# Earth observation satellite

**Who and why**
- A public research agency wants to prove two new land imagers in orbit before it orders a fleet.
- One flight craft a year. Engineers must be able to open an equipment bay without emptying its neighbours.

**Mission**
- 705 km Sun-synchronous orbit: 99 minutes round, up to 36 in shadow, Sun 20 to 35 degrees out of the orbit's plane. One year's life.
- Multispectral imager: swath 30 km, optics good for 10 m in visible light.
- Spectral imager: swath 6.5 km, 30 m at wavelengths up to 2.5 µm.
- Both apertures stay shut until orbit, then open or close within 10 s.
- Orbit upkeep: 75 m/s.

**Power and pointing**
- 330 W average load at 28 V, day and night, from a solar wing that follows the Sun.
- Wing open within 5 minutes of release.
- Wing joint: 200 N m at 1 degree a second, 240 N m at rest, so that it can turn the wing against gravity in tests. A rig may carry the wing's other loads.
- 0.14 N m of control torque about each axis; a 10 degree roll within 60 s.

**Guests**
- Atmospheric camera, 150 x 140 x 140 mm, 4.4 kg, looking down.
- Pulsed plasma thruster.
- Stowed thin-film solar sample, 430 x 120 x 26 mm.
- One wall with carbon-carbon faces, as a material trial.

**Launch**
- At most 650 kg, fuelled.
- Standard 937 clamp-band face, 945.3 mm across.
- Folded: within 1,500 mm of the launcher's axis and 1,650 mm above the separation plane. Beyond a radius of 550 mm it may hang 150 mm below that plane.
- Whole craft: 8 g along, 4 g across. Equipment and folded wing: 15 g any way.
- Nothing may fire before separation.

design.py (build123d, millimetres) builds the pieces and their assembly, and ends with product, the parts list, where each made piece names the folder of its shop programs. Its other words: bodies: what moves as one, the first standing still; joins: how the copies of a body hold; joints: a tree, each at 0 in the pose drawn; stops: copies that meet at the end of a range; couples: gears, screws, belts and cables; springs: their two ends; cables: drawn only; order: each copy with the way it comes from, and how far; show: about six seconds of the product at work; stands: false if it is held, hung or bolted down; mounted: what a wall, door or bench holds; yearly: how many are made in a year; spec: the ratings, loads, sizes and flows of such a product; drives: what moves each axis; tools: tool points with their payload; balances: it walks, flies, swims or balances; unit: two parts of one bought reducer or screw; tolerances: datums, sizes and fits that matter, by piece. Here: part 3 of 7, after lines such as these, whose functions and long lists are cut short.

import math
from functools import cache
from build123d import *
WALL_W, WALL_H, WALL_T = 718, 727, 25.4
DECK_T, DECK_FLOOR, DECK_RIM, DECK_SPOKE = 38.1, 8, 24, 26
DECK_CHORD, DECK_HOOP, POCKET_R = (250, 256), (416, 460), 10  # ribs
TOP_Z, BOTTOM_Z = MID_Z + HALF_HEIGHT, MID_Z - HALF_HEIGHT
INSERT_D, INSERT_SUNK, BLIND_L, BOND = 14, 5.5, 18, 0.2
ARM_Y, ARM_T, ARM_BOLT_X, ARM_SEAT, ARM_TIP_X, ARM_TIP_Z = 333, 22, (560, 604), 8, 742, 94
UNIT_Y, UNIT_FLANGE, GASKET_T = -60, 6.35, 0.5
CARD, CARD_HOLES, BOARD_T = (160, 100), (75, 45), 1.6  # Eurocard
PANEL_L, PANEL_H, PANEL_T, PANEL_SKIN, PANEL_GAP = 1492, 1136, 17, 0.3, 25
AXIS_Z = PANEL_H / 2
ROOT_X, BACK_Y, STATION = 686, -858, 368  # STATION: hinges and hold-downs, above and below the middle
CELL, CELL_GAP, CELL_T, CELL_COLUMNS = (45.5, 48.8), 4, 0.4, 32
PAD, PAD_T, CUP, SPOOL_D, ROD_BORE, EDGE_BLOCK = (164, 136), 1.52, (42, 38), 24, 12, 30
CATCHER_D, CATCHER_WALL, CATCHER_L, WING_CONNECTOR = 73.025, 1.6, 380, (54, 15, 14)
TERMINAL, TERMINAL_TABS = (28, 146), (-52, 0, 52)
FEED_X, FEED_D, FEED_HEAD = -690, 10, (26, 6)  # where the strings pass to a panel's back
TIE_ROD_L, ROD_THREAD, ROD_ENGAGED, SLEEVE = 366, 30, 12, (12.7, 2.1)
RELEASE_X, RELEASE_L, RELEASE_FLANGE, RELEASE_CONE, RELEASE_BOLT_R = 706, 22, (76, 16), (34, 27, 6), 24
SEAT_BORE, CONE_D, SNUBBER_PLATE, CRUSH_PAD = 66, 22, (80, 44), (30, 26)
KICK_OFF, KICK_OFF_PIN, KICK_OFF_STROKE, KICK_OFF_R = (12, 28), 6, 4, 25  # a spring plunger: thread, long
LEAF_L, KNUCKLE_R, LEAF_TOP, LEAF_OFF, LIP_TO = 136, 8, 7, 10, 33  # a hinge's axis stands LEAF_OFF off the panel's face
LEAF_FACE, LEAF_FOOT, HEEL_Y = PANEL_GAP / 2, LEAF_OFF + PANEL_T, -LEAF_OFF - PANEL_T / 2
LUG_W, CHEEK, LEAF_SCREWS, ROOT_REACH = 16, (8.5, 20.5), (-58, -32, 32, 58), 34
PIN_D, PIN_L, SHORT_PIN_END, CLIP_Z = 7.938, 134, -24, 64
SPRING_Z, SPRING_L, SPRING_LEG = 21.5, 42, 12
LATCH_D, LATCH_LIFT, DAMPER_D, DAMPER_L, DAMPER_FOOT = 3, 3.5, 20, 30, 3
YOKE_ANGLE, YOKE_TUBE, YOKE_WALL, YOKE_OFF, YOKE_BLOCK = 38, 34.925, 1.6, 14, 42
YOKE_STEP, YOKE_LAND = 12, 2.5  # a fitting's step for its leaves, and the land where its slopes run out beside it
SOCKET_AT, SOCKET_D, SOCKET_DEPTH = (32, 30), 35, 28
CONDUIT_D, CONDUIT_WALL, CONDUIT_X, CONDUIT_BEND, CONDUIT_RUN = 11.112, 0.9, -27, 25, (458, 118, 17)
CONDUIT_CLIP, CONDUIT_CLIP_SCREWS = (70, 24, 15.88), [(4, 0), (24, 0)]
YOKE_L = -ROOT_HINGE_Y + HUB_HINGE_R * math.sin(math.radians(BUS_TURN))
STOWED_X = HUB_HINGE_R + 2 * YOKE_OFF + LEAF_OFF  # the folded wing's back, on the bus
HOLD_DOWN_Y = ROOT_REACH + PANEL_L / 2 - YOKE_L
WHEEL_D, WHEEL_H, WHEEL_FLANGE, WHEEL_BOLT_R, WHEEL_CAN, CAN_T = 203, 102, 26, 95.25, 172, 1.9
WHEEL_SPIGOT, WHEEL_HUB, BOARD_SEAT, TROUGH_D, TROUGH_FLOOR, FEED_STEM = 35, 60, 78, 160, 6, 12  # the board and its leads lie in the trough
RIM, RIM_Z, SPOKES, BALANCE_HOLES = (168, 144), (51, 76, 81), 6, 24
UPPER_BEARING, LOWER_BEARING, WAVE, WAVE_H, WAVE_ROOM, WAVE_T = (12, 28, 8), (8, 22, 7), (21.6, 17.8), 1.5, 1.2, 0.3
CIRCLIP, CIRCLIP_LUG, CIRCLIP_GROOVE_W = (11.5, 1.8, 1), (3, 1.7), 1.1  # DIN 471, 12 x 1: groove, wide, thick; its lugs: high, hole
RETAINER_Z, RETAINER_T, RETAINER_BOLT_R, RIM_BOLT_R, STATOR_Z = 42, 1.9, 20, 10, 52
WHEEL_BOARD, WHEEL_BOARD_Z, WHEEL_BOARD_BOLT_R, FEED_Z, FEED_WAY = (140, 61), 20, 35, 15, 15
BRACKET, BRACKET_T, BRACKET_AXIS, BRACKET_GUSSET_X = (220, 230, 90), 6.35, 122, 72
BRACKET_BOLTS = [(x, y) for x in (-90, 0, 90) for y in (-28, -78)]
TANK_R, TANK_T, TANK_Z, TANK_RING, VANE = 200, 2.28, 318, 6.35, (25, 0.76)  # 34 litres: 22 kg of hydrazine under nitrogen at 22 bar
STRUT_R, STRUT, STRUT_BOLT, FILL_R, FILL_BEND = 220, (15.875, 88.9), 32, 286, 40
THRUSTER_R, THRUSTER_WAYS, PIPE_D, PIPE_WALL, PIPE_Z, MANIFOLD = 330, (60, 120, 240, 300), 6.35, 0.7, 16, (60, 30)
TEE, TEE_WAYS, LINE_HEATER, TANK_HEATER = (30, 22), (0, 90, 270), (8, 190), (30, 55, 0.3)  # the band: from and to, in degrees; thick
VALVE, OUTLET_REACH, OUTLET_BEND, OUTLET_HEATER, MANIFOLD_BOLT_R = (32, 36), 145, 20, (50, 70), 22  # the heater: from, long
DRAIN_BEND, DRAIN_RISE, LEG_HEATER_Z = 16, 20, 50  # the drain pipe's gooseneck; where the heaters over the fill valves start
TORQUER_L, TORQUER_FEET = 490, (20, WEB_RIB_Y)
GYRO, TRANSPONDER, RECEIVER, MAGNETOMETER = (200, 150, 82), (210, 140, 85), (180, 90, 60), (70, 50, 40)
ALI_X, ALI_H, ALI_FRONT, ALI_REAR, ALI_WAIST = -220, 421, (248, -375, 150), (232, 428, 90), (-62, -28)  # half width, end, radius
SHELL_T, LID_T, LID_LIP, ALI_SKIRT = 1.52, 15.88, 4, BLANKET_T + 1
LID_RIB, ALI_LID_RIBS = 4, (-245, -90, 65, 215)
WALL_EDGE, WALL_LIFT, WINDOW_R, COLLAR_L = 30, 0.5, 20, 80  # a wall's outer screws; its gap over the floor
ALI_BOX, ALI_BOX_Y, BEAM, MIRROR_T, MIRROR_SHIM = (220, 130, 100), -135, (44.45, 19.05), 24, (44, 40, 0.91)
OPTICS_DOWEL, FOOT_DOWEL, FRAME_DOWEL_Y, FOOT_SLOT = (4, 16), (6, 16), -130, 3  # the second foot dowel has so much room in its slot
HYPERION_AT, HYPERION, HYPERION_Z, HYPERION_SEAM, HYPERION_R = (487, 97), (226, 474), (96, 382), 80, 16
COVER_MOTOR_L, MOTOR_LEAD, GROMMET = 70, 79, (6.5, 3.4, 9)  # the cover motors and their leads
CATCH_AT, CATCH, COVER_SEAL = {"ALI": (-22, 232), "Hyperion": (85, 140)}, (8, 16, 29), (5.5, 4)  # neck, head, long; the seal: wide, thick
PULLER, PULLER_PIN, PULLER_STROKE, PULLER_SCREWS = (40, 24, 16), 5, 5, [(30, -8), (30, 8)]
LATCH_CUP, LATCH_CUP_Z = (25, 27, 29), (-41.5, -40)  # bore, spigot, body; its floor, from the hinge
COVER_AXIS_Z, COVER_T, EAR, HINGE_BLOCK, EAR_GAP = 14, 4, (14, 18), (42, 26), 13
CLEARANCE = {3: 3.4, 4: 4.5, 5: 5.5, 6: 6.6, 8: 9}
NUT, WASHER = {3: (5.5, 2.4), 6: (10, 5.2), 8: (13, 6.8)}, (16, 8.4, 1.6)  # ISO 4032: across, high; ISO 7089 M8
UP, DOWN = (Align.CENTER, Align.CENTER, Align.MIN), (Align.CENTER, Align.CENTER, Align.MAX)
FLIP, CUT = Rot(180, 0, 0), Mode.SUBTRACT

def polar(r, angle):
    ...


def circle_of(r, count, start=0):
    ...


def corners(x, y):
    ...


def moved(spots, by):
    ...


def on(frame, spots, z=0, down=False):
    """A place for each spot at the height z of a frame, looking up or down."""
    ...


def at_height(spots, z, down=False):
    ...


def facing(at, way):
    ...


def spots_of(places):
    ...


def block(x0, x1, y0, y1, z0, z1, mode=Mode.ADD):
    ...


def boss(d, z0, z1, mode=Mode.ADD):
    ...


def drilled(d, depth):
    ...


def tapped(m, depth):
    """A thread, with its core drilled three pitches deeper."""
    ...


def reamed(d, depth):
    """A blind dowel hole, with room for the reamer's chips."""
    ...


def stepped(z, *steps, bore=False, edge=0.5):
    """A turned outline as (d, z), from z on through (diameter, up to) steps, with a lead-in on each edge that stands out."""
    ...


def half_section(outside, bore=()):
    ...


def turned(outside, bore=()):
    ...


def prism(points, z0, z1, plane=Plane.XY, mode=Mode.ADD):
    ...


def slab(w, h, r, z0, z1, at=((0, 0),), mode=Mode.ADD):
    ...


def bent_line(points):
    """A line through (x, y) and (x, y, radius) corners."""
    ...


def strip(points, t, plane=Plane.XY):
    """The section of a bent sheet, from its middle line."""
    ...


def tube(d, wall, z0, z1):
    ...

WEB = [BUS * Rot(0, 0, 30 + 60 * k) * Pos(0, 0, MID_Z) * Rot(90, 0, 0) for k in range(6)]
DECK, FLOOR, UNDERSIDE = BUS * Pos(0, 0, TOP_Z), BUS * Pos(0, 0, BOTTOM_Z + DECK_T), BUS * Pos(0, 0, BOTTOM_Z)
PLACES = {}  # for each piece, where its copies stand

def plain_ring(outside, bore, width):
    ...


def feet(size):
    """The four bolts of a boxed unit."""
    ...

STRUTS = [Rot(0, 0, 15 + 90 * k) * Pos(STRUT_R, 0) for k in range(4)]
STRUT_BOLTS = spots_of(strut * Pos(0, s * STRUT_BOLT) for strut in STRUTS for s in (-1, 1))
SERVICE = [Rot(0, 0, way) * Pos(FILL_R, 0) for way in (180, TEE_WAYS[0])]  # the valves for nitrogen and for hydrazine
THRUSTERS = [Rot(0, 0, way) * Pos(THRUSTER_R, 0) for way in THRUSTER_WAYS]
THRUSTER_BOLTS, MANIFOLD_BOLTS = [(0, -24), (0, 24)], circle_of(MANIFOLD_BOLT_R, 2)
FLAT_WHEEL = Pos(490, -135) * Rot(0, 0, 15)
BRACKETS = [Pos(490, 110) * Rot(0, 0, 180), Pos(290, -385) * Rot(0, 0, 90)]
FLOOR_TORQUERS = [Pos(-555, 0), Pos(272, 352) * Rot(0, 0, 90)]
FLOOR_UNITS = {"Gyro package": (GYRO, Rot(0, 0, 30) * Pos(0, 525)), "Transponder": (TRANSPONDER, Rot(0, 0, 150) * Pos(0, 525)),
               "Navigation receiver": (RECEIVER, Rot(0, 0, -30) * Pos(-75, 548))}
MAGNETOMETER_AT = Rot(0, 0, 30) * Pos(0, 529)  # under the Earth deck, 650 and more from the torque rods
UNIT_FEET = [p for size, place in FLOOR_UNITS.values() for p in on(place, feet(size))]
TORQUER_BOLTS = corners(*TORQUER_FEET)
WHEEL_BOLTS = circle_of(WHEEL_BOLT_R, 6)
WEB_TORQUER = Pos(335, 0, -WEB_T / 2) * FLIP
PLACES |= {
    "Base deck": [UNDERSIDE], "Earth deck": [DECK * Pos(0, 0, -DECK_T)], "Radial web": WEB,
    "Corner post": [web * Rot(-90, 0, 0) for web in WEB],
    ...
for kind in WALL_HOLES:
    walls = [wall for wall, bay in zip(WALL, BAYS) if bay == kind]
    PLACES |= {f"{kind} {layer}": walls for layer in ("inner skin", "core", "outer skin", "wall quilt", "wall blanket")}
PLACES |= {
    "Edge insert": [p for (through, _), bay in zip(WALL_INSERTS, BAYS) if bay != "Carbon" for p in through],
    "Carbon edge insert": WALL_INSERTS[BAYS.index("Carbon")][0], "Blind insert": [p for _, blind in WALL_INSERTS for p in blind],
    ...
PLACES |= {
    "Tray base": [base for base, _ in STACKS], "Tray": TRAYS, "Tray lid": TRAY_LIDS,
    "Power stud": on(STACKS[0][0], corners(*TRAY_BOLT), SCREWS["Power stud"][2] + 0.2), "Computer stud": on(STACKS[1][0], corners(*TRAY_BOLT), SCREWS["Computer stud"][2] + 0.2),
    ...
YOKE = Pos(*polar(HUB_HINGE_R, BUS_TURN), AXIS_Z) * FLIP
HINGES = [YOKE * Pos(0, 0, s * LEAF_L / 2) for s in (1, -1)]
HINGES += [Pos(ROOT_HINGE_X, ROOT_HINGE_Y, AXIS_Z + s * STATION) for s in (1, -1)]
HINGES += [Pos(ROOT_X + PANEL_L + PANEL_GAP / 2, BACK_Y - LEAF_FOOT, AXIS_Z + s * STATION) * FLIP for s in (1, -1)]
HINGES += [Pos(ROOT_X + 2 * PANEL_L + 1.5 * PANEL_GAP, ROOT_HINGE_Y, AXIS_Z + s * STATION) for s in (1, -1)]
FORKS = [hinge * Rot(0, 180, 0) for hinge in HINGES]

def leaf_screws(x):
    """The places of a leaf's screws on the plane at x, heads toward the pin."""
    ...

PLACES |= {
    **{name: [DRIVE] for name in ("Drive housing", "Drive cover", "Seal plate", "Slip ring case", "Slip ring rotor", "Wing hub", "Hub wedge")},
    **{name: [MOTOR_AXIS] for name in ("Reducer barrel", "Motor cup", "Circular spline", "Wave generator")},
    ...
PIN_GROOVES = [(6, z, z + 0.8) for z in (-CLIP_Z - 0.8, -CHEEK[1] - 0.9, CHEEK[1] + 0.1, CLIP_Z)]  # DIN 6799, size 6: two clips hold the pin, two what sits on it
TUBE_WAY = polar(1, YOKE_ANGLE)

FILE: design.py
TUBE_L = (YOKE_L - 2 * SOCKET_AT[0]) / TUBE_WAY[0]
TUBE_ENDS = (0.5 - SOCKET_DEPTH, TUBE_L - SOCKET_DEPTH - 0.5)
END_SOCKET_Z = SOCKET_AT[1] + TUBE_L * TUBE_WAY[1] - STATION


def socket_mouth(side, z, way):
    """The mouth of a tube's socket in a yoke fitting; z is its bottom's height, way whether it rises or falls."""
    return facing((side * YOKE_OFF, SOCKET_AT[0], z), (0, TUBE_WAY[0], way * TUBE_WAY[1])) * Pos(0, 0, SOCKET_DEPTH)


def mouth_corners(z, way):
    y, z = SOCKET_AT[0] + SOCKET_DEPTH * TUBE_WAY[0], z + way * SOCKET_DEPTH * TUBE_WAY[1]
    return [(y - s * YOKE_BLOCK / 2 * TUBE_WAY[1], z + s * way * YOKE_BLOCK / 2 * TUBE_WAY[0]) for s in (1, -1)]


def yoke_block(side, front, hinges=(0,)):
    """A fitting's body on that side of its hinges, stepped back for their leaves."""
    half, foot = len(hinges) * LEAF_L / 2, YOKE_STEP + YOKE_LAND
    prism([(-LEAF_FOOT, -half), (foot, -half), *front, (foot, half), (-LEAF_FOOT, half)], side * YOKE_OFF - YOKE_BLOCK / 2, side * YOKE_OFF + YOKE_BLOCK / 2, Plane.YZ)
    block(-LEAF_FACE, LEAF_FACE, -LEAF_FOOT, YOKE_STEP, -half, half, CUT)
    with Locations(*[Pos(0, 0, z) * Rot(0, 90 - 90 * side, 0) * p for z in hinges for p in leaf_screws(LEAF_FACE)]):
        tapped(4, 13)


APEX_FRONT = Pos(0, mouth_corners(SOCKET_AT[1], 1)[1][0]) * Rot(-90, 0, 0)


@cache
def make_yoke_apex():
    with BuildPart() as apex:
        yoke_block(1, mouth_corners(-SOCKET_AT[1], -1) + mouth_corners(SOCKET_AT[1], 1)[::-1], (-LEAF_L / 2, LEAF_L / 2))
        with Locations(*[socket_mouth(1, s * SOCKET_AT[1], s) for s in (-1, 1)]):
            drilled(SOCKET_D, SOCKET_DEPTH)
        with Locations(*on(APEX_FRONT, CONDUIT_CLIP_SCREWS)):
            tapped(4, 10)
    return apex.part


@cache
def make_conduit_clip():
    w, h, t = CONDUIT_CLIP
    with BuildPart() as clip:
        slab(w, h, 6, 0, t, [(CONDUIT_X - 9 + w / 2, 0)])
        for d, spots in ((11.2, [(CONDUIT_X, 0)]), (CLEARANCE[4], CONDUIT_CLIP_SCREWS)):
            with at_height(spots, t):
                drilled(d, t)
    return clip.part


@cache
def make_yoke_end(side):
    """side: 1 for the upper fitting, -1 for the lower."""
    waist = (24, side * 26)
    front = mouth_corners(side * END_SOCKET_Z, -side) + [waist]
    with BuildPart() as end:
        yoke_block(-1, front[::side])
        fillet(end.edges().filter_by(Axis.X).sort_by_distance((-YOKE_OFF, *waist))[0], 7)
        with Locations(socket_mouth(-1, side * END_SOCKET_Z, -side)):
            drilled(SOCKET_D, SOCKET_DEPTH)
    return end.part


@cache
def make_yoke_tube():
    with BuildPart() as strut:
        tube(YOKE_TUBE, YOKE_WALL, *TUBE_ENDS)
    return strut.part


CONDUIT_KNEE = (0, CONDUIT_RUN[0] + CONDUIT_BEND * math.tan(math.radians(CONDUIT_RUN[1] / 2)))


def conduit_line():
    run, turn, tail = CONDUIT_RUN
    return bent_line([(0, 0), (*CONDUIT_KNEE, CONDUIT_BEND), *moved([polar(CONDUIT_KNEE[1] - run + tail, 90 - turn)], CONDUIT_KNEE)])


@cache
def make_conduit():
    path = conduit_line()
    with BuildPart() as conduit:
        with BuildSketch(Plane(path @ 0, z_dir=path % 0)):
            Circle(CONDUIT_D / 2)
            Circle(CONDUIT_D / 2 - CONDUIT_WALL, mode=CUT)
        sweep(path=path)
    return conduit.part


@cache
def make_conduit_grommet():
    with BuildPart() as bush:
        turned(stepped(-6, (9.38, 0), (CONDUIT_D, 1.5), edge=0.3), stepped(-6, (7, 1.5), bore=True, edge=0.5))
    return bush.part


LATCHED, DAMPED = (0, 2, 4, 6), (1, 3, 5, 7)  # each of the four lines has one latch and one damper
SPRING_SEATS = Pos(0, 0, SPRING_Z), Pos(0, 0, -SPRING_Z - SPRING_L)
SPRUNG = [(k, 0) for k in range(2, 8)] + [(k, 1) for k in LATCHED[1:]]  # hinge and seat
CONDUIT, CONDUIT_PATH = YOKE * Pos(CONDUIT_X, APEX_FRONT.position.Y), conduit_line()
PLACES |= {
    "Root fork": FORKS[:4], "Fold fork": FORKS[4:], "Yoke lug": HINGES[:2], "Root lug": HINGES[2:4], "Fold lug": HINGES[4:],
    "Fork screw": [fork * p for k, fork in enumerate(FORKS) for p in leaf_screws(KNUCKLE_R)[:2 if k in DAMPED else 4]],
    "Damper screw": [FORKS[k] * p for k in DAMPED for p in leaf_screws(KNUCKLE_R - DAMPER_FOOT)[2:]],
    "Lug screw": [hinge * p for k, hinge in enumerate(HINGES) for p in leaf_screws(ROOT_REACH - 4.5 if k in (2, 3) else KNUCKLE_R)],
    "Hinge pin": [HINGES[k] for k in LATCHED], "Short hinge pin": [HINGES[k] for k in DAMPED], "Hinge bush": [hinge * Pos(0, 0, -6) for hinge in HINGES],
    "Yoke spring": [HINGES[0] * SPRING_SEATS[0]], "Hinge spring": [HINGES[k] * SPRING_SEATS[0] for k, seat in SPRUNG if not seat],
    "Mirrored hinge spring": [HINGES[k] * SPRING_SEATS[1] for k, seat in SPRUNG if seat],
    **{f"Damper {part}": [HINGES[k] * SPRING_SEATS[1] for k in DAMPED] for part in ("case", "rotor")},
    "Hinge clip": [hinge * Pos(0, 0, z + 0.05) * Rot(0, 0, -90) for k, hinge in enumerate(HINGES) for _, z, _ in PIN_GROOVES[k in DAMPED:]],
    **{f"Latch {part}": [HINGES[k] * Pos(0, HEEL_Y, CHEEK[0]) for k in LATCHED] for part in ("body", "pin")},
    "Yoke apex": [YOKE], "Upper yoke end": [HINGES[2]], "Lower yoke end": [HINGES[3]],
    "Yoke tube": [YOKE * socket_mouth(1, s * SOCKET_AT[1], s) for s in (-1, 1)], "Conduit": [CONDUIT],
    "Conduit clip": [YOKE * APEX_FRONT], "Conduit clip screw": on(YOKE * APEX_FRONT, CONDUIT_CLIP_SCREWS, CONDUIT_CLIP[2]),
    "Conduit grommet": [CONDUIT * facing((0, 0, 0), (0, -1, 0)), CONDUIT * facing(CONDUIT_PATH @ 1, CONDUIT_PATH % 1)],
}


# Panels: X runs outward from the middle, Y up, Z from the back to the cells

HOLD_DOWNS = [(0, STATION), (0, -STATION)]


@cache
def make_panel_skin():
    with BuildPart() as skin:
        Box(PANEL_L, PANEL_H, PANEL_SKIN, align=UP)
        with at_height(HOLD_DOWNS, PANEL_SKIN):
            drilled(SPOOL_D + BOND, PANEL_SKIN)
        with at_height([(FEED_X, 0)], PANEL_SKIN):
            drilled(FEED_D + BOND, PANEL_SKIN)
    return skin.part


@cache
def make_panel_core():
    with BuildPart() as core:
        with BuildSketch(Plane.XY.offset(PANEL_SKIN)):
            Rectangle(PANEL_L, PANEL_H)
            with Locations(*corners(PANEL_L / 2, STATION)):
                Rectangle(2 * EDGE_BLOCK, LEAF_L + BOND, mode=CUT)
            with Locations(*HOLD_DOWNS):
                Circle((SPOOL_D + BOND) / 2, mode=CUT)
            with Locations((FEED_X, 0)):
                Circle((FEED_D + BOND) / 2, mode=CUT)
        extrude(amount=PANEL_T - 2 * PANEL_SKIN)
    return core.part


@cache
def make_edge_block():
    with BuildPart() as insert:
        Box(LEAF_L, PANEL_T - 2 * PANEL_SKIN, EDGE_BLOCK, align=DOWN)
        with at_height([(x, 0) for x in LEAF_SCREWS], 0):
            tapped(4, 13)
    return insert.part


def cell_gaps(pitch, rows, room):
    """The crosses of bare skin between four cells; the tabs left between them are the interconnects. room: how far a spot lies from a pad."""
    g, crosses = CELL_GAP / 2, []
    for x, y in [(pitch[0] * (i - CELL_COLUMNS / 2), pitch[1] * (j - rows / 2)) for i in range(1, CELL_COLUMNS) for j in range(1, rows)]:
        if room(x, y) > 3 * g:
            ways = [(pitch[0] / 2 - 2, 0), (0, pitch[1] / 2 - 2), (2 - pitch[0] / 2, 0), (0, 2 - pitch[1] / 2)]
            a, b, c, d = (abs(u + v) if room(x + u, y + v) > 2 * g else room(x, y) - g for u, v in ways)
            crosses.append(Wire.make_polygon(moved([(a, -g), (a, g), (g, g), (g, b), (-g, b), (-g, g), (-c, g), (-c, -g), (-g, -g), (-g, -d), (g, -d), (g, -g)], (x, y))))
    return crosses


@cache
def make_cell_array(pitch, rows, pad_x=None):
    w, h = PAD[0] / 2 + 10, PAD[1] / 2 + 10
    windows = [] if pad_x is None else moved(HOLD_DOWNS, (pad_x, 0))
    gaps = cell_gaps(pitch, rows, lambda x, y: min([max(abs(x - a) - w, abs(y - b) - h) for a, b in windows], default=PANEL_L))
    gaps += [Wire.make_polygon(moved([(-w, -h), (w, -h), (w, h), (-w, h)], spot)) for spot in windows]
    outline = Face.make_rect(pitch[0] * CELL_COLUMNS - CELL_GAP, pitch[1] * rows - CELL_GAP).outer_wire()
    return Solid.extrude(Face(outline, gaps), (0, 0, CELL_T))


@cache
def make_doubler(length):
    with BuildPart() as pad:
        Box(length, PAD[1], PAD_T, align=UP)
        boss(SPOOL_D + BOND, 0, PAD_T, CUT)
    return pad.part


@cache
def make_cup():
    with BuildPart() as cup:
        slab(*CUP, 2, 0, LEAF_OFF - PAD_T)
        boss(SPOOL_D, -PAD_T - PANEL_T / 2, 0)
        with at_height([(0, 0)], LEAF_OFF - PAD_T):
            CounterSinkHole(ROD_BORE / 2, CONE_D / 2, counter_sink_angle=90)
    return cup.part


CONE_H = (CONE_D - ROD_BORE) / 2
SHEAR_CONE = ([(ROD_BORE - 0.1, -CONE_H - 8), (ROD_BORE - 0.1, -CONE_H), (CONE_D - 0.3, -0.1), (CONE_D - 0.3, 0.1), (ROD_BORE + 0.9, CONE_H - 0.5)],
              stepped(-CONE_H - 8, (9, CONE_H - 0.5), bore=True))


@cache
def make_shear_cone():  # it stands in one cup and enters the next, so that the folded panels can't slide
    with BuildPart() as cone:
        turned(*SHEAR_CONE)
    return cone.part


@cache
def make_snubber_plate():  # it spreads a snubber's push over the core
    with BuildPart() as plate:
        slab(*SNUBBER_PLATE, 6, 0, PAD_T)
    return plate.part


@cache
def make_string_feed():
    with BuildPart() as feed:
        turned(stepped(-FEED_HEAD[1], (FEED_HEAD[0], 0), (FEED_D, PANEL_T)))
    return feed.part


# Folded, the stack stands on two posts. Each bears with a flat ring on its release nut's flange; the nut's cone has play in it, and only takes shear.
# With a catcher's cap off, a long socket pushes its rod down and screws it in, until the washer lands on the sleeve. With dry film on thread and washer, 21 N m clamp
# cups and post with 18 kN: a ring then opens at 284 N m, and 15 g along the wall give it 206. When the nut opens, the spring draws the rod clear.
POST_L, SEAT_RELIEF = STOWED_X - PAD_T - RELEASE_X - RELEASE_FLANGE[1], 1
POST_FACE = POST_L - SEAT_RELIEF
HOLD_DOWN_POST = (stepped(-PAD_T - PANEL_T / 2, (SPOOL_D, 0), (RELEASE_FLANGE[0], POST_L), edge=0),
                  [(13, -PAD_T - PANEL_T / 2), (13, POST_FACE - RELEASE_CONE[2]), (RELEASE_CONE[1] - 1, POST_FACE - RELEASE_CONE[2]), (RELEASE_CONE[0] - 1, POST_FACE),
                   (SEAT_BORE, POST_FACE), (SEAT_BORE, POST_L)])
CATCHER_BORE, SLEEVE_Z, SPRING_SEAT, CAP_Z, CAP_SPIGOT = CATCHER_D - 2 * CATCHER_WALL - 0.15, 10, 18, 3 + CATCHER_L, 12
CATCHER_BASE = (stepped(-PAD_T - PANEL_T / 2, (SPOOL_D, 0), (CATCHER_D, 3), (CATCHER_BORE, SPRING_SEAT)),
                stepped(-PAD_T - PANEL_T / 2, (8.5, SLEEVE_Z), (SLEEVE[0] + 0.15, SPRING_SEAT), bore=True, edge=0.2))
CAP_D = 69  # enters any drawn tube of that size; the base's spigot is turned to suit its tube
CAP_H = 26
CATCHER_CAP = ([(CAP_D - 1, -CAP_SPIGOT), (CAP_D, 0.5 - CAP_SPIGOT), (CAP_D, 0), (CATCHER_D, 0), (CATCHER_D, 4), (CATCHER_D - 10, 11), (6, CAP_H)],
               stepped(-CAP_SPIGOT, (CRUSH_PAD[0] + BOND, CRUSH_PAD[1] - CAP_SPIGOT), (0, CAP_H), bore=True))
TIE_ROD_TOP = CAP_Z - CAP_SPIGOT
ROD_NUT_Z = [TIE_ROD_TOP - 2 - k * NUT[8][1] for k in (1, 2)]  # jammed; they set how deep the rod enters the release nut
WASHER_Z = ROD_NUT_Z[1] - WASHER[2]
ROD_STROKE = TIE_ROD_TOP - TIE_ROD_L + STOWED_X + 3 * PANEL_T + 4 * LEAF_OFF + PAD_T - RELEASE_X - RELEASE_L + ROD_ENGAGED
CATCHER_SPRING = dict(wire=1.2, outer=16, active_coils=57, free_length=430, fitted_length=WASHER_Z - SPRING_SEAT)  # 9 to 24 N


def cap_screws(d, z):
    return [facing((s * d / 2, 0, z - CAP_SPIGOT / 2), (s, 0, 0)) for s in (-1, 1)]


@cache
def make_hold_down_post():
    with BuildPart() as post:
        turned(*HOLD_DOWN_POST)
        with at_height([(KICK_OFF_R, 0)], POST_FACE):
            drilled(KICK_OFF[0], POST_FACE)
    return post.part


@cache
def make_kick_off_body():
    (d, length), lip = KICK_OFF, 1.8
    with BuildPart() as body:
        turned(stepped(-length, (d, 0), edge=1.2), stepped(-length, (0, -lip - 0.7 * length), (KICK_OFF_PIN + 1.9, -lip), (KICK_OFF_PIN + 0.1, 0), bore=True, edge=0))
        block(-d, d, -1, 1, -length, 2.5 - length, CUT)
    return body.part


@cache
def make_kick_off_pin():  # it pushes the post off its seat with 43 N
    with BuildPart() as pin:
        turned(stepped(-4.2, (KICK_OFF_PIN + 1.7, -1.8), (KICK_OFF_PIN, KICK_OFF_STROKE), edge=0))
        fillet(pin.edges().sort_by(Axis.Z)[-1], 2.5)
    return pin.part


@cache
def make_tie_rod():
    with BuildPart() as rod:
        boss(PIN_D, -TIE_ROD_L, 0)
        for z in (-TIE_ROD_L, -ROD_THREAD):
            boss(8, z, z + ROD_THREAD)
    return rod.part


@cache
def make_stop_sleeve():
    with BuildPart() as sleeve:
        tube(*SLEEVE, SLEEVE_Z, WASHER_Z - ROD_STROKE)
    return sleeve.part


@cache
def make_string_terminal():
    with BuildPart() as comb:
        block(-4, 8, -TERMINAL[1] / 2, TERMINAL[1] / 2, 0, PAD_T)
        for y in TERMINAL_TABS:
            block(8, TERMINAL[0], y - 3, y + 3, 0, PAD_T)
    return comb.part


@cache
def make_catcher_base():
    with BuildPart() as base:
        turned(*CATCHER_BASE)
    return base.part


@cache
def make_catcher_tube():
    with BuildPart() as can:
        tube(CATCHER_D, CATCHER_WALL, 0, CATCHER_L)
        with Locations(*cap_screws(CATCHER_D, CATCHER_L)):
            drilled(CLEARANCE[3], 2 * CATCHER_WALL)
    return can.part


def make_catcher_spring():
    return plain_ring(CATCHER_SPRING["outer"], CATCHER_SPRING["outer"] - 2 * CATCHER_SPRING["wire"], CATCHER_SPRING["fitted_length"])


@cache
def make_catcher_cap():
    with BuildPart() as cap:
        turned(*CATCHER_CAP)
        with Locations(*cap_screws(CAP_D, 0)):
            tapped(3, 6)
    return cap.part


@cache
def make_crush_pad():  # the rod's 10 J crush it from 40 to this length at 0.7 kN; it is renewed after each test
    with BuildPart() as pad:
        boss(CRUSH_PAD[0], 0, CRUSH_PAD[1])
    return pad.part


CELL_SHIFT = (-14, 14, 0)
PANELS = [Pos(ROOT_X + PANEL_L / 2 + k * (PANEL_L + PANEL_GAP), BACK_Y, AXIS_Z) * Rot(90, 0, 0) for k in range(3)]
PADS = [p for panel in PANELS for p in on(panel, HOLD_DOWNS, 0, True) + on(panel, HOLD_DOWNS, PANEL_T)][:-2]
CATCHERS = on(PANELS[2], HOLD_DOWNS, PANEL_T + PAD_T)
SNUBBER_SPOTS = [(y - HOLD_DOWN_Y, z - AXIS_Z) for z in (TOP_Z + ARM_TIP_Z + 12, BOTTOM_Z - ARM_TIP_Z) for y in (-ARM_Y, ARM_Y)]  # the upper two stand clear of the pad
PLACES |= {
    "Back skin": PANELS, "Panel core": PANELS, "Front skin": [panel * Pos(0, 0, PANEL_T - PANEL_SKIN) for panel in PANELS],
    "Edge block": [panel * Location(Plane((x, y, PANEL_T / 2), x_dir=(0, 1, 0), z_dir=(x, 0, 0))) for panel in PANELS for x, y in corners(PANEL_L / 2, STATION)],
    "Inner cell array": [PANELS[k] * Pos(CELL_SHIFT[k], 0, PANEL_T) * Rot(0, 0, 180 * k) for k in (0, 1)], "Outer cell array": [PANELS[2] * Pos(0, 0, PANEL_T)],
    "Hold-down pad": PADS, "Hold-down post": [pad * Pos(0, 0, PAD_T) for pad in PADS[:2]], "Hold-down cup": [pad * Pos(0, 0, PAD_T) for pad in PADS[2:]],
    "Shear cone": [pad * Pos(0, 0, LEAF_OFF) for pad in PADS[4:8]], "Snubber plate": on(PANELS[0], SNUBBER_SPOTS, 0, True),
    "String feed": [panel * Pos(FEED_X, 0) for panel in PANELS], "Panel strip": on(PANELS[2], HOLD_DOWNS, PANEL_T),
    "Catcher base": CATCHERS, "Catcher tube": [c * Pos(0, 0, 3) for c in CATCHERS], "Catcher cap": [c * Pos(0, 0, CAP_Z) for c in CATCHERS],
    "Catcher spring": [c * Pos(0, 0, SPRING_SEAT) for c in CATCHERS], "Tie rod": [c * Pos(0, 0, TIE_ROD_TOP) for c in CATCHERS], "Stop sleeve": CATCHERS,
    "Rod nut": [c * Pos(0, 0, z) for c in CATCHERS for z in ROD_NUT_Z], "Rod washer": [c * Pos(0, 0, WASHER_Z) for c in CATCHERS],
    "Cap screw": [c * p for c in CATCHERS for p in cap_screws(CATCHER_D, CAP_Z)], "Crush pad": [c * Pos(0, 0, TIE_ROD_TOP) for c in CATCHERS],
    **dict.fromkeys(("Kick-off body", "Kick-off pin"), [pad * Pos(KICK_OFF_R, 0, PAD_T + POST_FACE) for pad in PADS[:2]]),
    "String terminal": on(PANELS[0], moved(HOLD_DOWNS, (-PANEL_L / 2, 0)), PANEL_T + CELL_T),
    "Wing connector": [PANELS[0] * Location(Plane((-PANEL_L / 2, 0, PANEL_T / 2), x_dir=(0, 1, 0), z_dir=(-1, 0, 0)))],
}


# Reaction wheels

WHEEL_BASE = (stepped(0, (WHEEL_D, WHEEL_FLANGE), (WHEEL_CAN - 0.2, WHEEL_SPIGOT), (WHEEL_HUB, 64)),
              stepped(0, (0, 10 - WAVE_ROOM), (22.02, 18), (24, RETAINER_Z - 8), (28, RETAINER_Z), (46.8, STATOR_Z), (50.05, 64), bore=True, edge=0.3))
WHEEL_GROOVE = (WHEEL_CAN - 3.3, WHEEL_FLANGE + 4, WHEEL_FLANGE + 6.7)
WHEEL_SEATS = (8.006, 10, 17), (12.01, RETAINER_Z - UPPER_BEARING[2], RETAINER_Z)  # across, from, to: k5 and m5, ground
CIRCLIP_GROOVE = (CIRCLIP[0], WHEEL_SEATS[1][1] - CIRCLIP_GROOVE_W, WHEEL_SEATS[1][1])
WHEEL_SHAFT = stepped(WHEEL_SEATS[0][1], WHEEL_SEATS[0][::2], (11.95, WHEEL_SEATS[1][1]), WHEEL_SEATS[1][::2], (16, STATOR_Z - 2), (25.97, STATOR_Z + 8), (30, RIM_Z[1]),
                      (9.98, RIM_Z[1] + 4), edge=0.3)
FLYWHEEL = stepped(RIM_Z[0], (RIM[0], RIM_Z[2])), stepped(RIM_Z[0], (RIM[1], RIM_Z[1]), (10, RIM_Z[2]), bore=True)
CAN_SCREWS, RETAINER_BOLTS = circle_of(WHEEL_BOLT_R, 6, 30), circle_of(RETAINER_BOLT_R, 3)
RIM_BOLTS, WHEEL_BOARD_BOLTS = circle_of(RIM_BOLT_R, 3), circle_of(WHEEL_BOARD_BOLT_R, 3, 270)
CAN_MANDREL = [(0, WHEEL_H - CAN_T / 2), (WHEEL_CAN / 2 + CAN_T / 2, WHEEL_H - CAN_T / 2, 12), (WHEEL_CAN / 2 + CAN_T / 2, WHEEL_FLANGE + CAN_T / 2, 3), (WHEEL_D / 2, WHEEL_FLANGE + CAN_T / 2)]
FEED_THROUGH = Rot(0, 0, FEED_WAY) * facing((WHEEL_D / 2, 0, FEED_Z), (1, 0, 0))

@cache
def make_wheel_base():
    with BuildPart() as base:
        turned(*WHEEL_BASE)
        revolve(half_section([(WHEEL_D, z) for z in WHEEL_GROOVE[1:]], [(WHEEL_GROOVE[0], z) for z in WHEEL_GROOVE[1:]]), Axis.Z, mode=CUT)
        with at_height(WHEEL_BOLTS, WHEEL_FLANGE):
            drilled(CLEARANCE[4], WHEEL_FLANGE)
        for d, z in ((WHEEL_HUB, WHEEL_BOARD_Z), (BOARD_SEAT, TROUGH_FLOOR)):
            revolve(half_section([(TROUGH_D, z), (TROUGH_D, WHEEL_SPIGOT)], [(d, z), (d, WHEEL_SPIGOT)]), Axis.Z, mode=CUT)
        with Locations(FEED_THROUGH):
            drilled(16, (WHEEL_D - TROUGH_D) / 2 + 1)
        for spots, z in ((CAN_SCREWS, WHEEL_FLANGE), (RETAINER_BOLTS, RETAINER_Z), (WHEEL_BOARD_BOLTS, WHEEL_BOARD_Z)):
            with at_height(spots, z):
                tapped(3, 8)
    return base.part


@cache
def make_wheel_shaft():
    d, z0, z1 = CIRCLIP_GROOVE
    with BuildPart() as shaft:
        turned(WHEEL_SHAFT)
        boss(2 * d, z0, z1, CUT)
        boss(d, z0, z1)
        with at_height(RIM_BOLTS, RIM_Z[1]):
            tapped(4, 9)
    return shaft.part


@cache
def make_circlip():  # under the upper bearing, it holds the rotor in against the wave spring and the launch; its taper is left out
    (bore, wide, t), (high, hole) = CIRCLIP, CIRCLIP_LUG
    with BuildPart() as clip:
        with BuildSketch():
            Circle(bore / 2 + high)
            with Locations((0, -bore / 2)):
                Rectangle(4 * hole + 1, bore, mode=Mode.INTERSECT)
            Circle(bore / 2 + wide)
            Circle(bore / 2, mode=CUT)
            with Locations((0, -bore / 2)):
                Rectangle(2, bore, mode=CUT)
            with PolarLocations((bore + high) / 2, 2, start_angle=250, angular_range=80):
                Circle(hole / 2, mode=CUT)
        extrude(amount=t)
    return clip.part


@cache
def make_retainer():
    with BuildPart() as retainer:
        tube(46, 12, 0, RETAINER_T)
        with at_height(RETAINER_BOLTS, RETAINER_T):
            drilled(CLEARANCE[3], RETAINER_T)
    return retainer.part


@cache
def make_flywheel():
    with BuildPart() as wheel:
        turned(*FLYWHEEL)
        with BuildSketch(Plane.XY.offset(RIM_Z[1])) as windows:
            Circle(RIM[1] / 2 - 2)
            Circle(22, mode=CUT)
            with PolarLocations(RIM[0] / 4, SPOKES):
                Rectangle(RIM[0] / 2, 8, mode=CUT)
            fillet(windows.vertices(), 5.5)
        extrude(amount=RIM_Z[2] - RIM_Z[1], mode=CUT)
        with at_height(RIM_BOLTS, RIM_Z[2]):
            drilled(CLEARANCE[4], RIM_Z[2] - RIM_Z[1])
        with at_height(circle_of(sum(RIM) / 4, BALANCE_HOLES), RIM_Z[2]):
            tapped(4, 6)
    return wheel.part


@cache
def make_wheel_can():
    with BuildPart() as can:
        revolve(strip(CAN_MANDREL, CAN_T, Plane.XZ), Axis.Z)
        for spots, m in ((WHEEL_BOLTS, 4), (CAN_SCREWS, 3)):
            with at_height(spots, WHEEL_FLANGE + CAN_T):
                drilled(CLEARANCE[m], CAN_T)
    return can.part


@cache
def make_feed_through():
    with BuildPart() as socket:
        boss(15.9, -FEED_STEM, 0)
        boss(20, 0, 12)
        boss(14, 4, 12, CUT)
    return socket.part


@cache
def make_wheel_board():
    with BuildPart() as board:
        tube(WHEEL_BOARD[0], (WHEEL_BOARD[0] - WHEEL_BOARD[1]) / 2, 0, BOARD_T)
        with at_height(WHEEL_BOARD_BOLTS, BOARD_T):
            drilled(3.2, BOARD_T)
    return board.part


@cache
def make_wheel_stator():
    with BuildPart() as stator:
        tube(50, 7.5, 0, 8)
        tube(46, 5, -4, 12)  # end windings, with the Hall sensors
    return stator.part


@cache
def make_wave_spring():  # the lower bearing presses it down to WAVE_ROOM
    rise = (WAVE_H - WAVE_T) / 2
    rims = [Edge.make_spline([(*polar(d / 2, a), rise + rise * math.cos(math.radians(3 * a))) for a in range(0, 360, 10)], periodic=True) for d in WAVE[::-1]]
    with BuildPart() as washer:
        extrude(Face.make_surface_from_curves(*rims), WAVE_T, (0, 0, 1))
    return washer.part


@cache
def make_o_ring():
    with BuildPart() as ring:
        Torus(WHEEL_GROOVE[0] / 2 + 1, 1)
    return ring.part


WHEEL_ON_BRACKET = Pos(0, 0, BRACKET_AXIS) * Rot(-90, 0, 0)
BRACKET_BEND = 2.1 * BRACKET_T


@cache
def make_wheel_bracket():
    w, tall, foot = BRACKET
    with BuildPart() as bracket:
        extrude(strip([(-BRACKET_T / 2, tall), (-BRACKET_T / 2, BRACKET_T / 2, BRACKET_BEND), (-foot, BRACKET_T / 2)], BRACKET_T, Plane.YZ), w / 2, both=True)
        with Locations(*on(WHEEL_ON_BRACKET, WHEEL_BOLTS)):
            drilled(4, BRACKET_T)
        with Locations(WHEEL_ON_BRACKET):
            drilled(110, BRACKET_T)
        with at_height(BRACKET_BOLTS, BRACKET_T):
            drilled(CLEARANCE[5], BRACKET_T)
    return bracket.part


@cache
def make_bracket_gusset():
    _, tall, foot = BRACKET
    t, bend = BRACKET_T, BRACKET_BEND + BRACKET_T / 2
    with BuildPart() as gusset:
        prism([(t, bend), (bend, t), (foot - 4, t), (foot - 4, t + 8), (t + 8, tall - 10), (t, tall - 10)], -t / 2, t / 2)
    return gusset.part


@cache
def make_torquer():
    with BuildPart() as rod:
        with Locations(Pos(0, 0, 19) * Rot(90, 0, 0)):
            boss(26, -TORQUER_L / 2, TORQUER_L / 2)
        for y in (-TORQUER_FEET[1], TORQUER_FEET[1]):
            block(-14, 14, y - 8, y + 8, 0, 34)
            block(-27, 27, y - 8, y + 8, 0, UNIT_FLANGE)
        with at_height(TORQUER_BOLTS, UNIT_FLANGE):
            drilled(CLEARANCE[5], UNIT_FLANGE)
    return rod.part


WHEELS = [FLOOR * FLAT_WHEEL] + [FLOOR * bracket * WHEEL_ON_BRACKET for bracket in BRACKETS]
TORQUERS = [FLOOR * p for p in FLOOR_TORQUERS] + [WEB[5] * WEB_TORQUER]
MAGNETOMETER_PLACE = DECK * MAGNETOMETER_AT * Pos(0, 0, -DECK_FLOOR) * FLIP


def in_wheels(z=0, spots=((0, 0),)):
    return [p for wheel in WHEELS for p in on(wheel, spots, z)]


PLACES |= {
    **{name: WHEELS for name in ("Wheel base", "Wheel shaft", "Flywheel", "Wheel can")},
    **{f"Upper wheel bearing {ring} ring": in_wheels(RETAINER_Z - 8) for ring in ("inner", "outer")},
    **{f"Lower wheel bearing {ring} ring": in_wheels(10) for ring in ("inner", "outer")},
    "Wheel circlip": in_wheels(CIRCLIP_GROOVE[1] + 0.05),
    "Wave spring": in_wheels(10 - WAVE_ROOM), "Retainer": in_wheels(RETAINER_Z), "Retainer screw": in_wheels(RETAINER_Z + RETAINER_T, RETAINER_BOLTS),
    "Wheel stator": in_wheels(STATOR_Z), "Wheel rotor": in_wheels(STATOR_Z), "Flywheel screw": in_wheels(RIM_Z[2], RIM_BOLTS),
    "Wheel board": in_wheels(WHEEL_BOARD_Z), "Wheel board screw": in_wheels(WHEEL_BOARD_Z + BOARD_T, WHEEL_BOARD_BOLTS),
    "Wheel O-ring": in_wheels(sum(WHEEL_GROOVE[1:]) / 2), "Can screw": in_wheels(WHEEL_FLANGE + CAN_T, CAN_SCREWS),
    "Feed-through": [wheel * FEED_THROUGH for wheel in WHEELS], "Wheel bolt": in_wheels(WHEEL_FLANGE + CAN_T, WHEEL_BOLTS),
    "Wheel bracket": [FLOOR * b for b in BRACKETS], "Bracket bolt": [p for b in BRACKETS for p in on(FLOOR * b, BRACKET_BOLTS, BRACKET_T)],
    "Bracket gusset": [FLOOR * b * Pos(s * BRACKET_GUSSET_X, 0) * Rot(0, 0, -90) * Rot(90, 0, 0) for b in BRACKETS for s in (-1, 1)],
    "Torque rod": TORQUERS, "Torque rod bolt": [p for rod in TORQUERS for p in on(rod, TORQUER_BOLTS, UNIT_FLANGE)],
    **{name: [FLOOR * place] for name, (_, place) in FLOOR_UNITS.items()}, "Floor bolt": [FLOOR * p * Pos(0, 0, UNIT_FLANGE) for p in UNIT_FEET],
    "Magnetometer": [MAGNETOMETER_PLACE], "Magnetometer bolt": on(MAGNETOMETER_PLACE, feet(MAGNETOMETER), UNIT_FLANGE),
}


# Propulsion

PORT_D = 20
PORT_Z = math.sqrt((TANK_R + TANK_T) ** 2 - (PORT_D / 2) ** 2)
PORT = stepped(-6, (PORT_D - 0.1, 0), (24, 2), (8.5, 16), edge=0.3), stepped(-6, (5, 16), bore=True, edge=0.3)
TEE_Z = TANK_Z - TANK_RING / 2 - PORT_Z - 16 - TEE[1] / 2
TEE_PROFILE, VALVE_INLET_Z = (stepped(0, TEE), stepped(0, (0, 6), (5, TEE[1]), bore=True, edge=0)), TEE_Z - 2 * OUTLET_BEND
OUTLET_LEGS = [OUTLET_REACH - OUTLET_BEND - d / 2 + 8 for d in (TEE[0], VALVE[0])]
MANIFOLD_PROFILE = stepped(0, MANIFOLD), stepped(0, (0, 10), (5, MANIFOLD[1]), bore=True, edge=0)
STRUT_L, TANK_TOP, FILL_SEAT = TANK_Z - TANK_RING / 2, TANK_Z + TANK_RING / 2 + PORT_Z + 16, 22
FILL_RUN = (12, FILL_R - 2 * FILL_BEND, TANK_TOP + 12 - FILL_SEAT)
PIPE_RUN = (MANIFOLD[0] / 2 - 8, THRUSTER_R - 8)
DRAIN_RUN, PIPE_GROMMET = (FILL_R - 3 * DRAIN_BEND - TEE[0] / 2 + 8, TEE_Z + DRAIN_BEND + DRAIN_RISE - FILL_SEAT), (9.5, PIPE_D - 0.2, 13)


@cache
def make_tank_half():
    with BuildPart() as half:
        with BuildSketch(Plane.XZ):
            Circle(TANK_R + TANK_T)
            Circle(TANK_R, mode=CUT)
            Rectangle(2 * TANK_R, 2 * TANK_R, align=Align.MIN, mode=Mode.INTERSECT)
        revolve(axis=Axis.Z)
        boss(PORT_D, 0, 2 * TANK_R, CUT)
    return half.part


@cache
def make_tank_ring():
    with BuildPart() as ring:
        tube(2 * STRUT_R + 32, STRUT_R + 16 - TANK_R + 5, -TANK_RING / 2, TANK_RING / 2)
        with at_height(STRUT_BOLTS, TANK_RING / 2):
            drilled(CLEARANCE[8], TANK_RING)
        slab(FILL_R - STRUT_R + 12, 24, 10, -TANK_RING / 2, TANK_RING / 2, [(-(FILL_R + STRUT_R) / 2 - 6, 0)])  # it steadies the fill pipe
        with at_height(spots_of(SERVICE[:1]), TANK_RING / 2):
            drilled(PIPE_GROMMET[0], TANK_RING)
    return ring.part


@cache
def make_tank_port():
    with BuildPart() as port:
        turned(*PORT)
    return port.part


@cache
def make_tank_strut():
    with BuildPart() as strut:
        Box(*STRUT, STRUT_L, align=UP)
        with Locations(*[facing((0, y, z), (0, 0, s)) for y in (-STRUT_BOLT, STRUT_BOLT) for z, s in ((0, -1), (STRUT_L, 1))]):
            tapped(8, 16)
    return strut.part


@cache
def make_tank_vane():  # without weight, the fuel creeps along it to the outlet
    with BuildPart() as vane:
        with BuildSketch(Plane.XY.offset(-VANE[1] / 2)):
            Circle(TANK_R)
            Circle(TANK_R - VANE[0], mode=CUT)
            with Locations((PORT_D / 2 + 2, 4)):
                Rectangle(TANK_R, TANK_R, align=Align.MIN, mode=Mode.INTERSECT)
        extrude(amount=VANE[1])
    return vane.part


def pipe(path):
    with BuildSketch(Plane(path @ 0, z_dir=path % 0)) as section:
        Circle(PIPE_D / 2)
        Circle(PIPE_D / 2 - PIPE_WALL, mode=CUT)
    sweep(section.sketch, path)


@cache
def make_fill_pipe():  # to the tank's top, for the nitrogen
    rise, _, fall = FILL_RUN
    top = rise + FILL_BEND
    with BuildPart() as line:
        pipe(bent_line([(0, 0), (0, top, FILL_BEND), (FILL_R, top, FILL_BEND), (FILL_R, rise - fall)]))
    return line.part


@cache
def make_drain_pipe():  # from under the tank's outlet, for the hydrazine; its gooseneck gives as the tank sways on its struts
    (across, fall), r = DRAIN_RUN, DRAIN_BEND
    x, top = FILL_R - 3 * r, r + DRAIN_RISE
    with BuildLine() as path:
        Line((x - across, 0), (x, 0))
        TangentArc((x, 0), (x + r, r), tangent=(1, 0))
        Line((x + r, r), (x + r, top))
        ThreePointArc((x + r, top), (FILL_R - r, top + r), (FILL_R, top))
        Line((FILL_R, top), (FILL_R, top - fall))
    with BuildPart() as line:
        pipe(path.wire())
    return line.part


@cache
def make_outlet_pipe():  # a loop from the tank's tee to the latch valve: it gives 1 mm under 16 N, so that only the struts carry the tank
    r, x = OUTLET_BEND, OUTLET_REACH - OUTLET_BEND
    with BuildLine() as path:
        Line((x - OUTLET_LEGS[0], 0), (x, 0))
        ThreePointArc((x, 0), (OUTLET_REACH, -r), (x, -2 * r))
        Line((x, -2 * r), (x - OUTLET_LEGS[1], -2 * r))
    with BuildPart() as line:
        pipe(path.wire())
    return line.part


@cache
def make_tank_heater():
    start, end, t = TANK_HEATER
    with BuildPart() as band:
        with BuildSketch(Plane.XZ):
            Circle(TANK_R + TANK_T + t)
            Circle(TANK_R + TANK_T, mode=CUT)
            Polygon((0, 0), polar(2 * TANK_R, start), polar(2 * TANK_R, end), align=None, mode=Mode.INTERSECT)
        revolve(axis=Axis.Z)
    return band.part


@cache
def make_pressure_sensor():
    with BuildPart() as sensor:
        turned([(PIPE_D, -8), (PIPE_D, 12), (22, 16), (22, 60)], [(3.5, -8), (3.5, 14), (0, 14), (0, 60)])
    return sensor.part


@cache
def make_fill_valve():  # its coupling looks out inside the launcher ring, where the closed craft is fuelled
    with BuildPart() as valve:
        turned(stepped(-70, (14, -52), (24, 4), (12, FILL_SEAT + 8)), stepped(-70, (4, FILL_SEAT), (6.4, FILL_SEAT + 8), bore=True, edge=0))
        slab(36, 60, 6, 0, 4)
        boss(4, -1, 5, CUT)
        with at_height(THRUSTER_BOLTS, 4):
            drilled(CLEARANCE[4], 4)
    return valve.part


def pipe_sockets(d, z, ways):
    with Locations(*[Rot(0, 0, way) * facing((d / 2, 0, z), (1, 0, 0)) for way in ways]):
        drilled(6.4, 8)
        with Locations((0, 0, -8 - 1.92)):
            Cone(0, 3.2, 1.92, align=UP, mode=CUT)  # the drill's point seats the pipe
        drilled(3.5, d / 2 - 1)


@cache
def make_manifold():
    with BuildPart() as manifold:
        turned(*MANIFOLD_PROFILE)
        pipe_sockets(MANIFOLD[0], PIPE_Z, THRUSTER_WAYS)
        with at_height(MANIFOLD_BOLTS, MANIFOLD[1]):
            drilled(CLEARANCE[4], MANIFOLD[1])
    return manifold.part


@cache
def make_tank_tee():
    with BuildPart() as tee:
        turned(*TEE_PROFILE)
        pipe_sockets(TEE[0], TEE[1] / 2, TEE_WAYS)
    return tee.part


@cache
def make_fuel_pipe():
    with BuildPart() as pipe:
        tube(PIPE_D, PIPE_WALL, *PIPE_RUN)
    return pipe.part


@cache
def make_valve():
    inlet = VALVE_INLET_Z - MANIFOLD[1]
    with BuildPart() as valve:
        turned(stepped(0, (12, 8), VALVE), stepped(0, (4, inlet + 3), (0, VALVE[1]), bore=True, edge=0))
        pipe_sockets(VALVE[0], inlet, TEE_WAYS[2:])
    return valve.part


@cache
def make_thruster():  # only the inlet that is welded is titanium; valve and chamber are steel and nickel alloy
    with BuildPart() as thruster:
        tube(30, 0.5, -80, -10)  # its heat shield
        turned([(16, -92), (6, -72), (18, -66), (18, -44), (8, -40), (8, -16), (30, -12), (30, 48)], [(14, -92), (3, -72), (3, PIPE_Z + 3), (0, PIPE_Z + 3), (0, 48)])
        slab(36, 60, 6, 0, 4)
        boss(3, -1, 5, CUT)
        with at_height(THRUSTER_BOLTS, 4):
            drilled(CLEARANCE[4], 4)
        with Locations(facing((-15, 0, PIPE_Z), (-1, 0, 0))):
            drilled(6.4, 7)
            drilled(2.5, 15)
    return thruster.part


TANK, OUTLET = FLOOR * Pos(0, 0, TANK_Z), FLOOR * Rot(0, 0, TEE_WAYS[2])
TANK_HALVES = [TANK * turn * Pos(0, 0, TANK_RING / 2) for turn in (Pos(), FLIP)]
FUEL_PIPES = [FLOOR * Rot(0, 0, way) * facing((0, 0, PIPE_Z), (1, 0, 0)) for way in THRUSTER_WAYS]
PLACES |= {
    "Tank ring": [TANK], "Tank half": TANK_HALVES, "Tank port": [half * Pos(0, 0, PORT_Z) for half in TANK_HALVES],
    "Tank vane": [TANK_HALVES[1] * Rot(0, 0, 90 * k) * Rot(90, 0, 0) for k in range(4)],
    "Fill pipe": [FLOOR * SERVICE[0] * Pos(-FILL_R, 0, TANK_TOP) * Rot(90, 0, 0)], "Drain pipe": [FLOOR * SERVICE[1] * Pos(-FILL_R, 0, TEE_Z) * Rot(90, 0, 0)],
    "Fill valve": [FLOOR * valve for valve in SERVICE], "Fill valve bolt": [p for valve in SERVICE for p in on(FLOOR * valve, THRUSTER_BOLTS, 4)],
    "Latch valve": [FLOOR * Pos(0, 0, MANIFOLD[1])], "Manifold": [FLOOR], "Manifold bolt": on(FLOOR, MANIFOLD_BOLTS, MANIFOLD[1]), "Fuel pipe": FUEL_PIPES,
    "Tank tee": [FLOOR * Pos(0, 0, TEE_Z - TEE[1] / 2)], "Outlet pipe": [OUTLET * Pos(0, 0, TEE_Z) * Rot(90, 0, 0)],
    "Outlet heater": [OUTLET * facing((OUTLET_HEATER[0], 0, z), (1, 0, 0)) for z in (TEE_Z, VALVE_INLET_Z)] + [FLOOR * SERVICE[1] * Pos(0, 0, LEG_HEATER_Z)],
    "Pressure sensor": [FLOOR * Rot(0, 0, TEE_WAYS[1]) * facing((TEE[0] / 2, 0, TEE_Z), (1, 0, 0))], "Tank heater": TANK_HALVES[1:],
    "Pipe grommet": on(TANK, spots_of(SERVICE[:1]), TANK_RING / 2, True),
    "Line heater": [line * Pos(0, 0, 70) for line in FUEL_PIPES] + [FLOOR * SERVICE[0] * Pos(0, 0, LEG_HEATER_Z), FLOOR * SERVICE[1] * facing((42 - FILL_R, 0, TEE_Z), (1, 0, 0))],
    "Thruster": [FLOOR * t for t in THRUSTERS], "Thruster bolt": [p for t in THRUSTERS for p in on(FLOOR * t, THRUSTER_BOLTS, 4)],
    "Tank strut": [FLOOR * strut for strut in STRUTS], "Strut bolt": on(FLOOR, STRUT_BOLTS, -DECK_FLOOR, True), "Tank bolt": on(TANK, STRUT_BOLTS, TANK_RING / 2),
}


# Both imagers: a shell in two halves between a base and a lid, a telescope between two frames, and a driven cover


def ali_side(inset):
    """The corners of ALI's two half shells, so far inside their outer face."""
    (fw, fy, fr), (rw, ry, rr) = ALI_FRONT, ALI_REAR
    slope = math.atan2(fw - rw, ALI_WAIST[1] - ALI_WAIST[0])
    front = [(rw - inset, ALI_WAIST[1] - inset * math.tan(slope / 2)), (fw - inset, ALI_WAIST[0] - inset * math.tan(slope / 2), 20 - inset), (fw - inset, fy + inset, fr - inset)]
    rear = [(rw - inset, ALI_WAIST[1] + 0.5), (rw - inset, ry - inset, rr - inset)]
    return [half + [(-p[0], *p[1:]) for p in half[::-1]] for half in (front, rear)]


def hyperion_side(inset):
    x, y = HYPERION[0] / 2 - inset, HYPERION[1] / 2 - inset
    halves = [[(x, HYPERION_SEAM + s * 0.25), (x, s * y, HYPERION_R - inset)] for s in (-1, 1)]
    return [half + [(-p[0], *p[1:]) for p in half[::-1]] for half in halves]


def plan(side, inset, z):
    halves = [bent_line(half) for half in side(inset)]
    seams = [Edge.make_line(halves[0] @ k, halves[1] @ k) for k in (0, 1)]
    with BuildSketch(Plane.XY.offset(z)) as outline:
        add(Face(Wire([*halves[0].edges(), *halves[1].edges(), *seams])))
    return outline.sketch


def side_screws(side, stations, z, inset=0, half=None):
    widths = [max(p[0] for p in points) for points in side(inset)]
    return [facing((s * widths[k], y, z), (s, 0, 0)) for s in (-1, 1) for y, k in stations if half in (None, k)]


def shell(side, stations, half, z0, z1, screw_z):
    extrude(strip(side(SHELL_T / 2)[half], SHELL_T, Plane.XY.offset(z0)), z1 - z0, (0, 0, 1))
    with Locations(*[p for z in screw_z for p in side_screws(side, stations, z, half=half)]):
        drilled(CLEARANCE[3], SHELL_T)


def lid(side, stations, top, aperture, aperture_at, hinge, block_l, catch, ribs=()):
    extrude(plan(side, 0, top - LID_LIP), LID_LIP, (0, 0, 1))
    extrude(plan(side, SHELL_T, top - LID_T), LID_T - LID_LIP, (0, 0, 1))
    with BuildSketch(Plane.XY.offset(top - LID_T)) as pockets:
        add(plan(side, 9, 0))
        if ribs:
            with Locations(*[(0, y) for y in ribs]):
                Rectangle(WALL_W, LID_RIB, mode=CUT)
            fillet([v for v in pockets.vertices() if any(abs(v.Y - y) < LID_RIB for y in ribs)], POCKET_R)
    extrude(pockets.sketch, LID_T - LID_LIP - 1, (0, 0, 1), mode=CUT)
    with Locations(*side_screws(side, stations, top - LID_T + 6, SHELL_T)):
        drilled(3, 9)
    with at_height([aperture_at], top):
        drilled(aperture + 5.1, LID_T)
    for d, spots in lid_holes(block_l, catch):
        with Locations(*on(hinge, spots, -COVER_AXIS_Z)):
            drilled(d, LID_T)


def lid_holes(block_l, catch):
    """About the cover's hinge: for its block, its motor's lead, the cup of its catch and its pin puller."""
    return [(CLEARANCE[4], block_bolts(block_l)), (GROMMET[0], [(block_l / 2 - MOTOR_LEAD, 0)]), (LATCH_CUP[1] + 0.1, [catch]), (3, moved(PULLER_SCREWS, catch))]


def collar_profile(aperture, top):
    return stepped(-COLLAR_L, (aperture + 5, 0), (aperture + 12, top), edge=0.3), stepped(-COLLAR_L, (aperture, top), bore=True, edge=0.3)


@cache
def make_collar(aperture, top):
    with BuildPart() as collar:
        turned(*collar_profile(aperture, top))
    return collar.part


def make_cover_seal(aperture):
    return plain_ring(aperture + 2 * COVER_SEAL[0], aperture, COVER_SEAL[1])


def sag(r, radius, conic):
    return r * r / (radius + math.sqrt(radius ** 2 - (1 + conic) * r * r))


def telescope_axis(conics, axis, aperture_y):
    """A frame on the primary's vertex, with Z along the mirrors' common axis."""
    off, lean, z, _ = axis
    return Pos(0, aperture_y, z) * Rot(lean, 0, 0) * Pos(0, -off, -sag(off, *conics[0][:2]))


def middle_ray(conics, axis, aperture_y):
    """The light through the aperture's middle, as (y, z): on its way in, on each mirror, and in the focus."""
    off, lean, _, back = axis
    here, way = Vector(0, off, sag(off, *conics[0][:2])), Vector(0, *polar(1, -90 - lean))
    ray = [here - way * back]
    for radius, conic, vertex in conics:
        while abs(miss := vertex + sag(here.Y, radius, conic) - here.Z) > 1e-9:
            here = here + way * (miss / way.Z)
        normal = Vector(0, -here.Y, radius - (1 + conic) * (here.Z - vertex)).normalized()
        way = way - normal * 2 * way.dot(normal)
        ray.append(here)
    return [tuple((telescope_axis(conics, axis, aperture_y) * Pos(p)).position)[1:] for p in [*ray, here + way * back]]


def folded(ray, behind, way):
    """The ray with a flat mirror on its last leg."""
    start, focus = Vector(ray[-2]), Vector(ray[-1])
    fold = tuple(start + (focus - start).normalized() * behind)[:2]
    return [*ray[:-1], fold, *moved([polar((focus - start).length - behind, way)], fold)]


def stations(ray):
    """A frame on the back of each mirror of a ray, and of what stands at its end: Z looks along the normal."""
    frames = []
    for before, here, after in zip(ray, ray[1:], [*ray[2:], ray[-2]]):
        normal = sum((Vector(0, *p) - Vector(0, *here)).normalized() for p in (before, after))
        frames.append(Location(Plane((0, *here), x_dir=(1, 0, 0), z_dir=normal)) * Pos(0, 0, -MIRROR_T))
    return frames


MIRROR_BOLTS, MIRROR_DOWELS, BEAM_BOLTS, BEAM_DOWELS = [(-15, 0), (15, 0)], [(0, -14), (0, 14)], (-6.5, 6.5), (-16.5, 16.5)
UNDER_SHIM, DOWEL_IN = Pos(0, 0, -MIRROR_SHIM[2]), OPTICS_DOWEL[1] / 2


def beam_ends(x, spots=BEAM_BOLTS):
    return [Location(Plane((s * x, y, -BEAM[1] / 2), x_dir=(0, 0, 1), z_dir=(s, 0, 0))) for s in (-1, 1) for y in spots]


@cache
def make_beam(half):  # ends and seat are milled; on each, a dowel and a diamond pin place what meets it
    with BuildPart() as beam:
        Box(2 * half, *BEAM, align=DOWN)
        with Locations(*beam_ends(half)):
            tapped(5, 12)
        with Locations(*beam_ends(half, BEAM_DOWELS), *on(Pos(), MIRROR_DOWELS)):
            reamed(OPTICS_DOWEL[0], DOWEL_IN)
        with at_height(MIRROR_BOLTS, 0):
            drilled(CLEARANCE[5], BEAM[1])
    return beam.part


@cache
def make_mirror_shim():  # lapped under the interferometer, to set its mirror's focus and tilt
    w, h, t = MIRROR_SHIM
    with BuildPart() as shim:
        slab(w, h, 14, 0, t)
        for m, spots in ((5, MIRROR_BOLTS), (OPTICS_DOWEL[0], MIRROR_DOWELS)):
            with at_height(spots, t):
                drilled(CLEARANCE[m], t)
    return shim.part


def frame_holes(beams, spots):
    return [(p.position.Y, p.position.Z) for beam in beams for p in on(beam, [(0, y) for y in spots], -BEAM[1] / 2)]


def wall_rows(tall):
    return [WALL_EDGE + k * (tall - 2 * WALL_EDGE) / 3 for k in range(4)]


def wall_screws(walls):
    return [(y, z) for y, tall, _, _ in walls.values() for z in wall_rows(tall)]
